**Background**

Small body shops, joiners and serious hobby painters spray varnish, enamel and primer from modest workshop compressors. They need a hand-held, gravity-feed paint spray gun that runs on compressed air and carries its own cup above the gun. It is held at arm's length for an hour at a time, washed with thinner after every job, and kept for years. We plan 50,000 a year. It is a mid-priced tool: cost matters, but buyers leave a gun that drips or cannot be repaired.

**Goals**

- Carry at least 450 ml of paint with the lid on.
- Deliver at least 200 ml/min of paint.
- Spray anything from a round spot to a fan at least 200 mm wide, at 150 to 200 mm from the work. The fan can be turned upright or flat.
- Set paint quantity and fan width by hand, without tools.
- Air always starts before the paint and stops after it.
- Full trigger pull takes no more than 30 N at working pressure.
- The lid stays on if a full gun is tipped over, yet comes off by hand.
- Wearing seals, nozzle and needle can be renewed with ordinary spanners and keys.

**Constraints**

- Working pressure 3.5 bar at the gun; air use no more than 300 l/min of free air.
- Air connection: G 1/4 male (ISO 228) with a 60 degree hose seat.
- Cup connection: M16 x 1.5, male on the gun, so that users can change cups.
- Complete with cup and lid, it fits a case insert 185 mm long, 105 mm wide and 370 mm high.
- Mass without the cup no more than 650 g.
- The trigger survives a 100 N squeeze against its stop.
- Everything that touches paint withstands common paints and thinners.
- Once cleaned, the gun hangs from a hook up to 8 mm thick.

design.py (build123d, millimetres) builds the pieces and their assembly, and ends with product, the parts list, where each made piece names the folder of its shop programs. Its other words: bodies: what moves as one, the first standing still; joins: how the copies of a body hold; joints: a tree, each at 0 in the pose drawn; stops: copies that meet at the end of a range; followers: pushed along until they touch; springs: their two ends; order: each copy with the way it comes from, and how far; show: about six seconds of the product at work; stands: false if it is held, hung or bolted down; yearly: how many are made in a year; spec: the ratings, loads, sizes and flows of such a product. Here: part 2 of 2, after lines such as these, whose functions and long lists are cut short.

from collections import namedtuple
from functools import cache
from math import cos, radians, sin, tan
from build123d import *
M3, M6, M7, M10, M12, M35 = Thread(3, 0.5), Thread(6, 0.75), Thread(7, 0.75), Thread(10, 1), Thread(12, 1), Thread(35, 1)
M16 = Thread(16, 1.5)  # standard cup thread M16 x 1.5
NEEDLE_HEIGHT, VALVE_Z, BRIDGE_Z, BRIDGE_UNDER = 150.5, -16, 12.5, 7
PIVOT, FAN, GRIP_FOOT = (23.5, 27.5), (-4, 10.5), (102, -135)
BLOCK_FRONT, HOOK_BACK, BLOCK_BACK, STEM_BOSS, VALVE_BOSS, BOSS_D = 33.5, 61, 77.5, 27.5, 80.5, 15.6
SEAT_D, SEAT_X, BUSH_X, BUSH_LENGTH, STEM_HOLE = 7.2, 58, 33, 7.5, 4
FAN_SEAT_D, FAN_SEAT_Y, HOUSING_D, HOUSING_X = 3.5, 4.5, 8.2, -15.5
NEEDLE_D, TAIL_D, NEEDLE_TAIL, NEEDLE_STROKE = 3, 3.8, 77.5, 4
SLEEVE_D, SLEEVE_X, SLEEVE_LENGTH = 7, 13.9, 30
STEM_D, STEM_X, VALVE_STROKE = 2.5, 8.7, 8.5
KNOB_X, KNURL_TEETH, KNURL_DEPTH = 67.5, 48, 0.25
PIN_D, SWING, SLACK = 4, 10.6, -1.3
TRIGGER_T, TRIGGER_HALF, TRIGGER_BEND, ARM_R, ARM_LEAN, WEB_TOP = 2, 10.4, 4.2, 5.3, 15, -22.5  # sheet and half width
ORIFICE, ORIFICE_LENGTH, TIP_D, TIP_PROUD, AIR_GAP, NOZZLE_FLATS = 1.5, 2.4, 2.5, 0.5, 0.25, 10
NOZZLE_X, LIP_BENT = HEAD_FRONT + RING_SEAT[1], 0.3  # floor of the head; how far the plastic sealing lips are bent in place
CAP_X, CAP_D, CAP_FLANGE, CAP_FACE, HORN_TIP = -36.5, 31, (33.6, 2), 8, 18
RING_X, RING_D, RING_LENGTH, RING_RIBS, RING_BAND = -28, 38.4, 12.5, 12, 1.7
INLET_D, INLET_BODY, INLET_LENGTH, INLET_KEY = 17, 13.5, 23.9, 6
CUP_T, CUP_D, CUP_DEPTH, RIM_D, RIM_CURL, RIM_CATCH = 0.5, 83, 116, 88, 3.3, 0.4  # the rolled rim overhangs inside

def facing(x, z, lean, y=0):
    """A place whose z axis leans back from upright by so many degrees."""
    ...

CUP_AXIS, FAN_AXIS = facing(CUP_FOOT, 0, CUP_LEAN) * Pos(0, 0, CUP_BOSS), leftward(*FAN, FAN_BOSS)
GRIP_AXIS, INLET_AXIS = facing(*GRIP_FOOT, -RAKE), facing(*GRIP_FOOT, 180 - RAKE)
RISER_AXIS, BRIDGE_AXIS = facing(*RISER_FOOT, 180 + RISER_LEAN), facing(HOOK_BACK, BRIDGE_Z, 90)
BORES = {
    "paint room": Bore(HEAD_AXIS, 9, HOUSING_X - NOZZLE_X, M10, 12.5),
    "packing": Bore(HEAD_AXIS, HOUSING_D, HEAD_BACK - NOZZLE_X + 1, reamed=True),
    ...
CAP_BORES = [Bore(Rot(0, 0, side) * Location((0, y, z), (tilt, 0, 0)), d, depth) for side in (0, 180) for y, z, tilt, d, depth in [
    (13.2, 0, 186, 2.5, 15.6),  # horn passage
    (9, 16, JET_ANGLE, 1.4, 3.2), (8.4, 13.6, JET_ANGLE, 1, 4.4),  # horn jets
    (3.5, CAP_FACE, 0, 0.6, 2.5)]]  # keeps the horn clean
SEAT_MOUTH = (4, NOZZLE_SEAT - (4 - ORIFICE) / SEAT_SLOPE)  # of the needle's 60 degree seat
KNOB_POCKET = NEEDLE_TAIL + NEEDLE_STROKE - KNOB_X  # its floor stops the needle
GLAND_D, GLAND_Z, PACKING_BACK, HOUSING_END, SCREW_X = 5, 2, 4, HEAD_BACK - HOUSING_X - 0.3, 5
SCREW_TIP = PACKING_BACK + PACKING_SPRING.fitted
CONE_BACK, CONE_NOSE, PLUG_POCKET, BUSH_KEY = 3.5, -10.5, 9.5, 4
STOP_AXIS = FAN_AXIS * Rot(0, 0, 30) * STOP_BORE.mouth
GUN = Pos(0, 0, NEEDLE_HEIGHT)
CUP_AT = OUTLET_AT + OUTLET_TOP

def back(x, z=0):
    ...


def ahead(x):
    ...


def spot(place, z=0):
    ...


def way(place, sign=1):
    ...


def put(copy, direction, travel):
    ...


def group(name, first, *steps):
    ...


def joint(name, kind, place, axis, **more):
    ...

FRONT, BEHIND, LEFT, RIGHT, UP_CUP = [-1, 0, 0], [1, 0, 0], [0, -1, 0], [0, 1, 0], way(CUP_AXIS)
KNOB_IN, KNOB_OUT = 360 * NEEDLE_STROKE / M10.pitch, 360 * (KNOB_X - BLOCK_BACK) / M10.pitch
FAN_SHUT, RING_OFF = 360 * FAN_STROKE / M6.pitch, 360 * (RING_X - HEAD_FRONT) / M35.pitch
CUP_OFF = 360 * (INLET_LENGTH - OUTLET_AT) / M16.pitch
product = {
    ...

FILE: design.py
    # Trigger and needle have their ranges for the fluid knob as drawn: screwed in it stops them sooner, backed out the air valve does
    "joints": [
        joint("trigger", "hinge", back(*PIVOT), LEFT, range=[SLACK, SWING]),
        joint("air valve", "slide", back(BUSH_X, VALVE_Z), BEHIND, range=[0, VALVE_STROKE]),
        joint("needle", "slide", back(BLOCK_FRONT), BEHIND, range=[0, NEEDLE_STROKE]),
        joint("fluid knob", "screw", back(BLOCK_BACK), FRONT, pitch=M10.pitch, range=[KNOB_OUT, KNOB_IN], comes_out=True, holds_by=["Needle spring-1", "Fluid knob-1"]),
        joint("fan", "screw", GUN * FAN_AXIS, RIGHT, pitch=M6.pitch, range=[0, FAN_SHUT], holds_by=["Fan O-ring-1", "Fan housing-1"]),
        joint("ring", "screw", ahead(RING_X), FRONT, pitch=M35.pitch, range=[0, RING_OFF], comes_out=True),
        joint("cap", "hinge", ahead(CAP_X), FRONT, after={"ring": 45}, holds_by=["Cap ring-1", "Air cap-1"]),  # also lifts off, once the ring is off
        joint("cup", "screw", GUN * CUP_AXIS, UP_CUP, pitch=M16.pitch, range=[0, CUP_OFF], comes_out=True),
        joint("lid", "slide", GUN * CUP_AXIS * Pos(0, 0, CUP_AT + CUP_DEPTH), UP_CUP, on="cup", range=[0, 25], comes_out=True, holds_by=["Lid seal-1", "Cup-1"]),
    ],
    "followers": [{"joint": "air valve", "between": ["Valve stem-1", "Trigger-1"], "toward": -1},
                  {"joint": "needle", "between": ["Needle sleeve-1", "Trigger-1"], "toward": -1}],
    "stops": [{"joint": name, "at": at, "between": between} for name, at, *between in [
        ("trigger", SLACK, "Trigger-1", "Packing screw-1"), ("needle", 0, "Needle-1", "Nozzle-1"), ("needle", NEEDLE_STROKE, "Needle-1", "Fluid knob-1"),
        ("air valve", 0, "Valve cone-1", "Body-1"), ("air valve", VALVE_STROKE, "Valve stem-1", "Valve plug-1"), ("fluid knob", KNOB_IN, "Needle-1", "Fluid knob-1"),
        ("fan", 0, "Fan spindle-1", "Stop screw-1"), ("fan", FAN_SHUT, "Fan spindle-1", "Body-1"), ("ring", 0, "Cap ring-1", "Air cap-1"),
        ("cup", 0, "Cup outlet-1", "Paint inlet-1"), ("lid", 0, "Lid-1", "Cup-1")]],
    "springs": [{"copy": "Needle spring-1", "from": ["needle", spot(back(SLEEVE_X + SLEEVE_LENGTH))], "to": ["fluid knob", spot(back(KNOB_X + KNOB_POCKET))]},
                {"copy": "Valve spring-1", "from": ["air valve", spot(back(SEAT_X + CONE_BACK, VALVE_Z))], "to": ["frame", spot(back(VALVE_BOSS + PLUG_POCKET, VALVE_Z))]},
                {"copy": "Packing spring-1", "from": ["frame", spot(back(HOUSING_X + PACKING_BACK))], "to": ["frame", spot(back(HOUSING_X + SCREW_TIP))]}],
    # The valve cone is moulded onto its stem, not pushed on, and the packing screw is tightened once the needle is in
    "order": [
        {"put": ["Body-1"]}, put("Packing housing-1", FRONT, 40), put("Needle guide-1", BEHIND, 70), put("Passage plug-1", way(RISER_AXIS), 10), put("Passage plug-2", BEHIND, 45),
        put("Air nipple-1", way(INLET_AXIS), 20), put("Paint inlet-1", UP_CUP, 20),
        group("bush", "Stem bush-1", put("Stem O-ring-1", BEHIND, 10)), put("@bush", BEHIND, 75),
        group("valve", "Valve stem-1", put("Valve cone-1", BEHIND, 40)), put("@valve", BEHIND, 100), put("Valve spring-1", BEHIND, 45),
        group("plug", "Valve plug-1", put("Plug O-ring-1", FRONT, 12)), put("@plug", BEHIND, 32),
        put("Fan housing-1", LEFT, 22), group("fan valve", "Fan spindle-1", put("Fan O-ring-1", RIGHT, 12)), put("@fan valve", LEFT, 25),
        put("Stop screw-1", way(STOP_AXIS), 10),
        put("Packing-1", BEHIND, 20), put("Packing spring-1", BEHIND, 16), put("Packing screw-1", BEHIND, 12),
        put("Distribution ring-1", FRONT, 10), put("Nozzle-1", FRONT, 18),
        put("Trigger-1", way(facing(0, 0, ARM_LEAN), -1), 70), put("Pivot pin-1", LEFT, 28), put("Pivot nut-1", RIGHT, 10),
        group("needle", "Needle-1", put("Needle sleeve-1", FRONT, 95)), put("@needle", BEHIND, 150),
        put("Needle spring-1", BEHIND, 65), put("Fluid knob-1", BEHIND, 35), put("Air cap-1", FRONT, 12), put("Cap ring-1", FRONT, 30),
        group("cup", "Cup-1", put("Cup outlet-1", way(CUP_AXIS, -1), 10)), put("@cup", UP_CUP, 15),
        group("lid", "Lid-1", put("Lid seal-1", way(CUP_AXIS, -1), 12)), put("@lid", UP_CUP, 16),
    ],
    "show": [{"move": move, "seconds": seconds} for move, seconds in [
        ({"trigger": 1.7}, 0.5), ({"trigger": SWING}, 0.9), ({"fan": FAN_SHUT}, 1.2), ({"trigger": 0}, 0.6), ({"fluid knob": KNOB_IN / 2, "fan": 0}, 1.1),
        ({"trigger": 5.5}, 0.5), ({"trigger": 0}, 0.4), ({"fluid knob": 0}, 0.8)]],
    "stands": False,
    "spec": {
        "size": [167, 92, 330], "mates": [["Air nipple-1", "G1/4"], ["Paint inlet-1", "M16x1.5"]],
        "work": [{"drive": "trigger", "by": "hand", "out": "needle", "travel": NEEDLE_STROKE}],
        "loads": [{"in": "Body-1", "bar": 3.5}, {"joint": "trigger", "newtons": 100}],
        "flows": [{"of": "air", "bar": 3.5, "in": spot(GUN * INLET_AXIS, 12), "out": spot(ahead(CAP_X) * CAP_BORES[1].mouth, -0.5), "bore": 1.4,
                   "open": {"trigger": SWING}, "shut": {"trigger": 0}},
                  {"of": "air", "bar": 3.5, "in": spot(GUN * INLET_AXIS, 12), "out": spot(GUN * BORES["horn air"].mouth, -10), "bore": 2,
                   "open": {"trigger": SWING, "fan": 0}, "shut": {"trigger": SWING, "fan": FAN_SHUT}},
                  {"of": "paint", "bar": 0.02, "in": spot(GUN * CUP_AXIS, INLET_BODY), "out": spot(ahead(NOZZLE_X) * Pos(0, 2), SEAT_MOUTH[1] - 2),
                   "bore": ORIFICE, "open": {"trigger": SWING}}],
    },
}
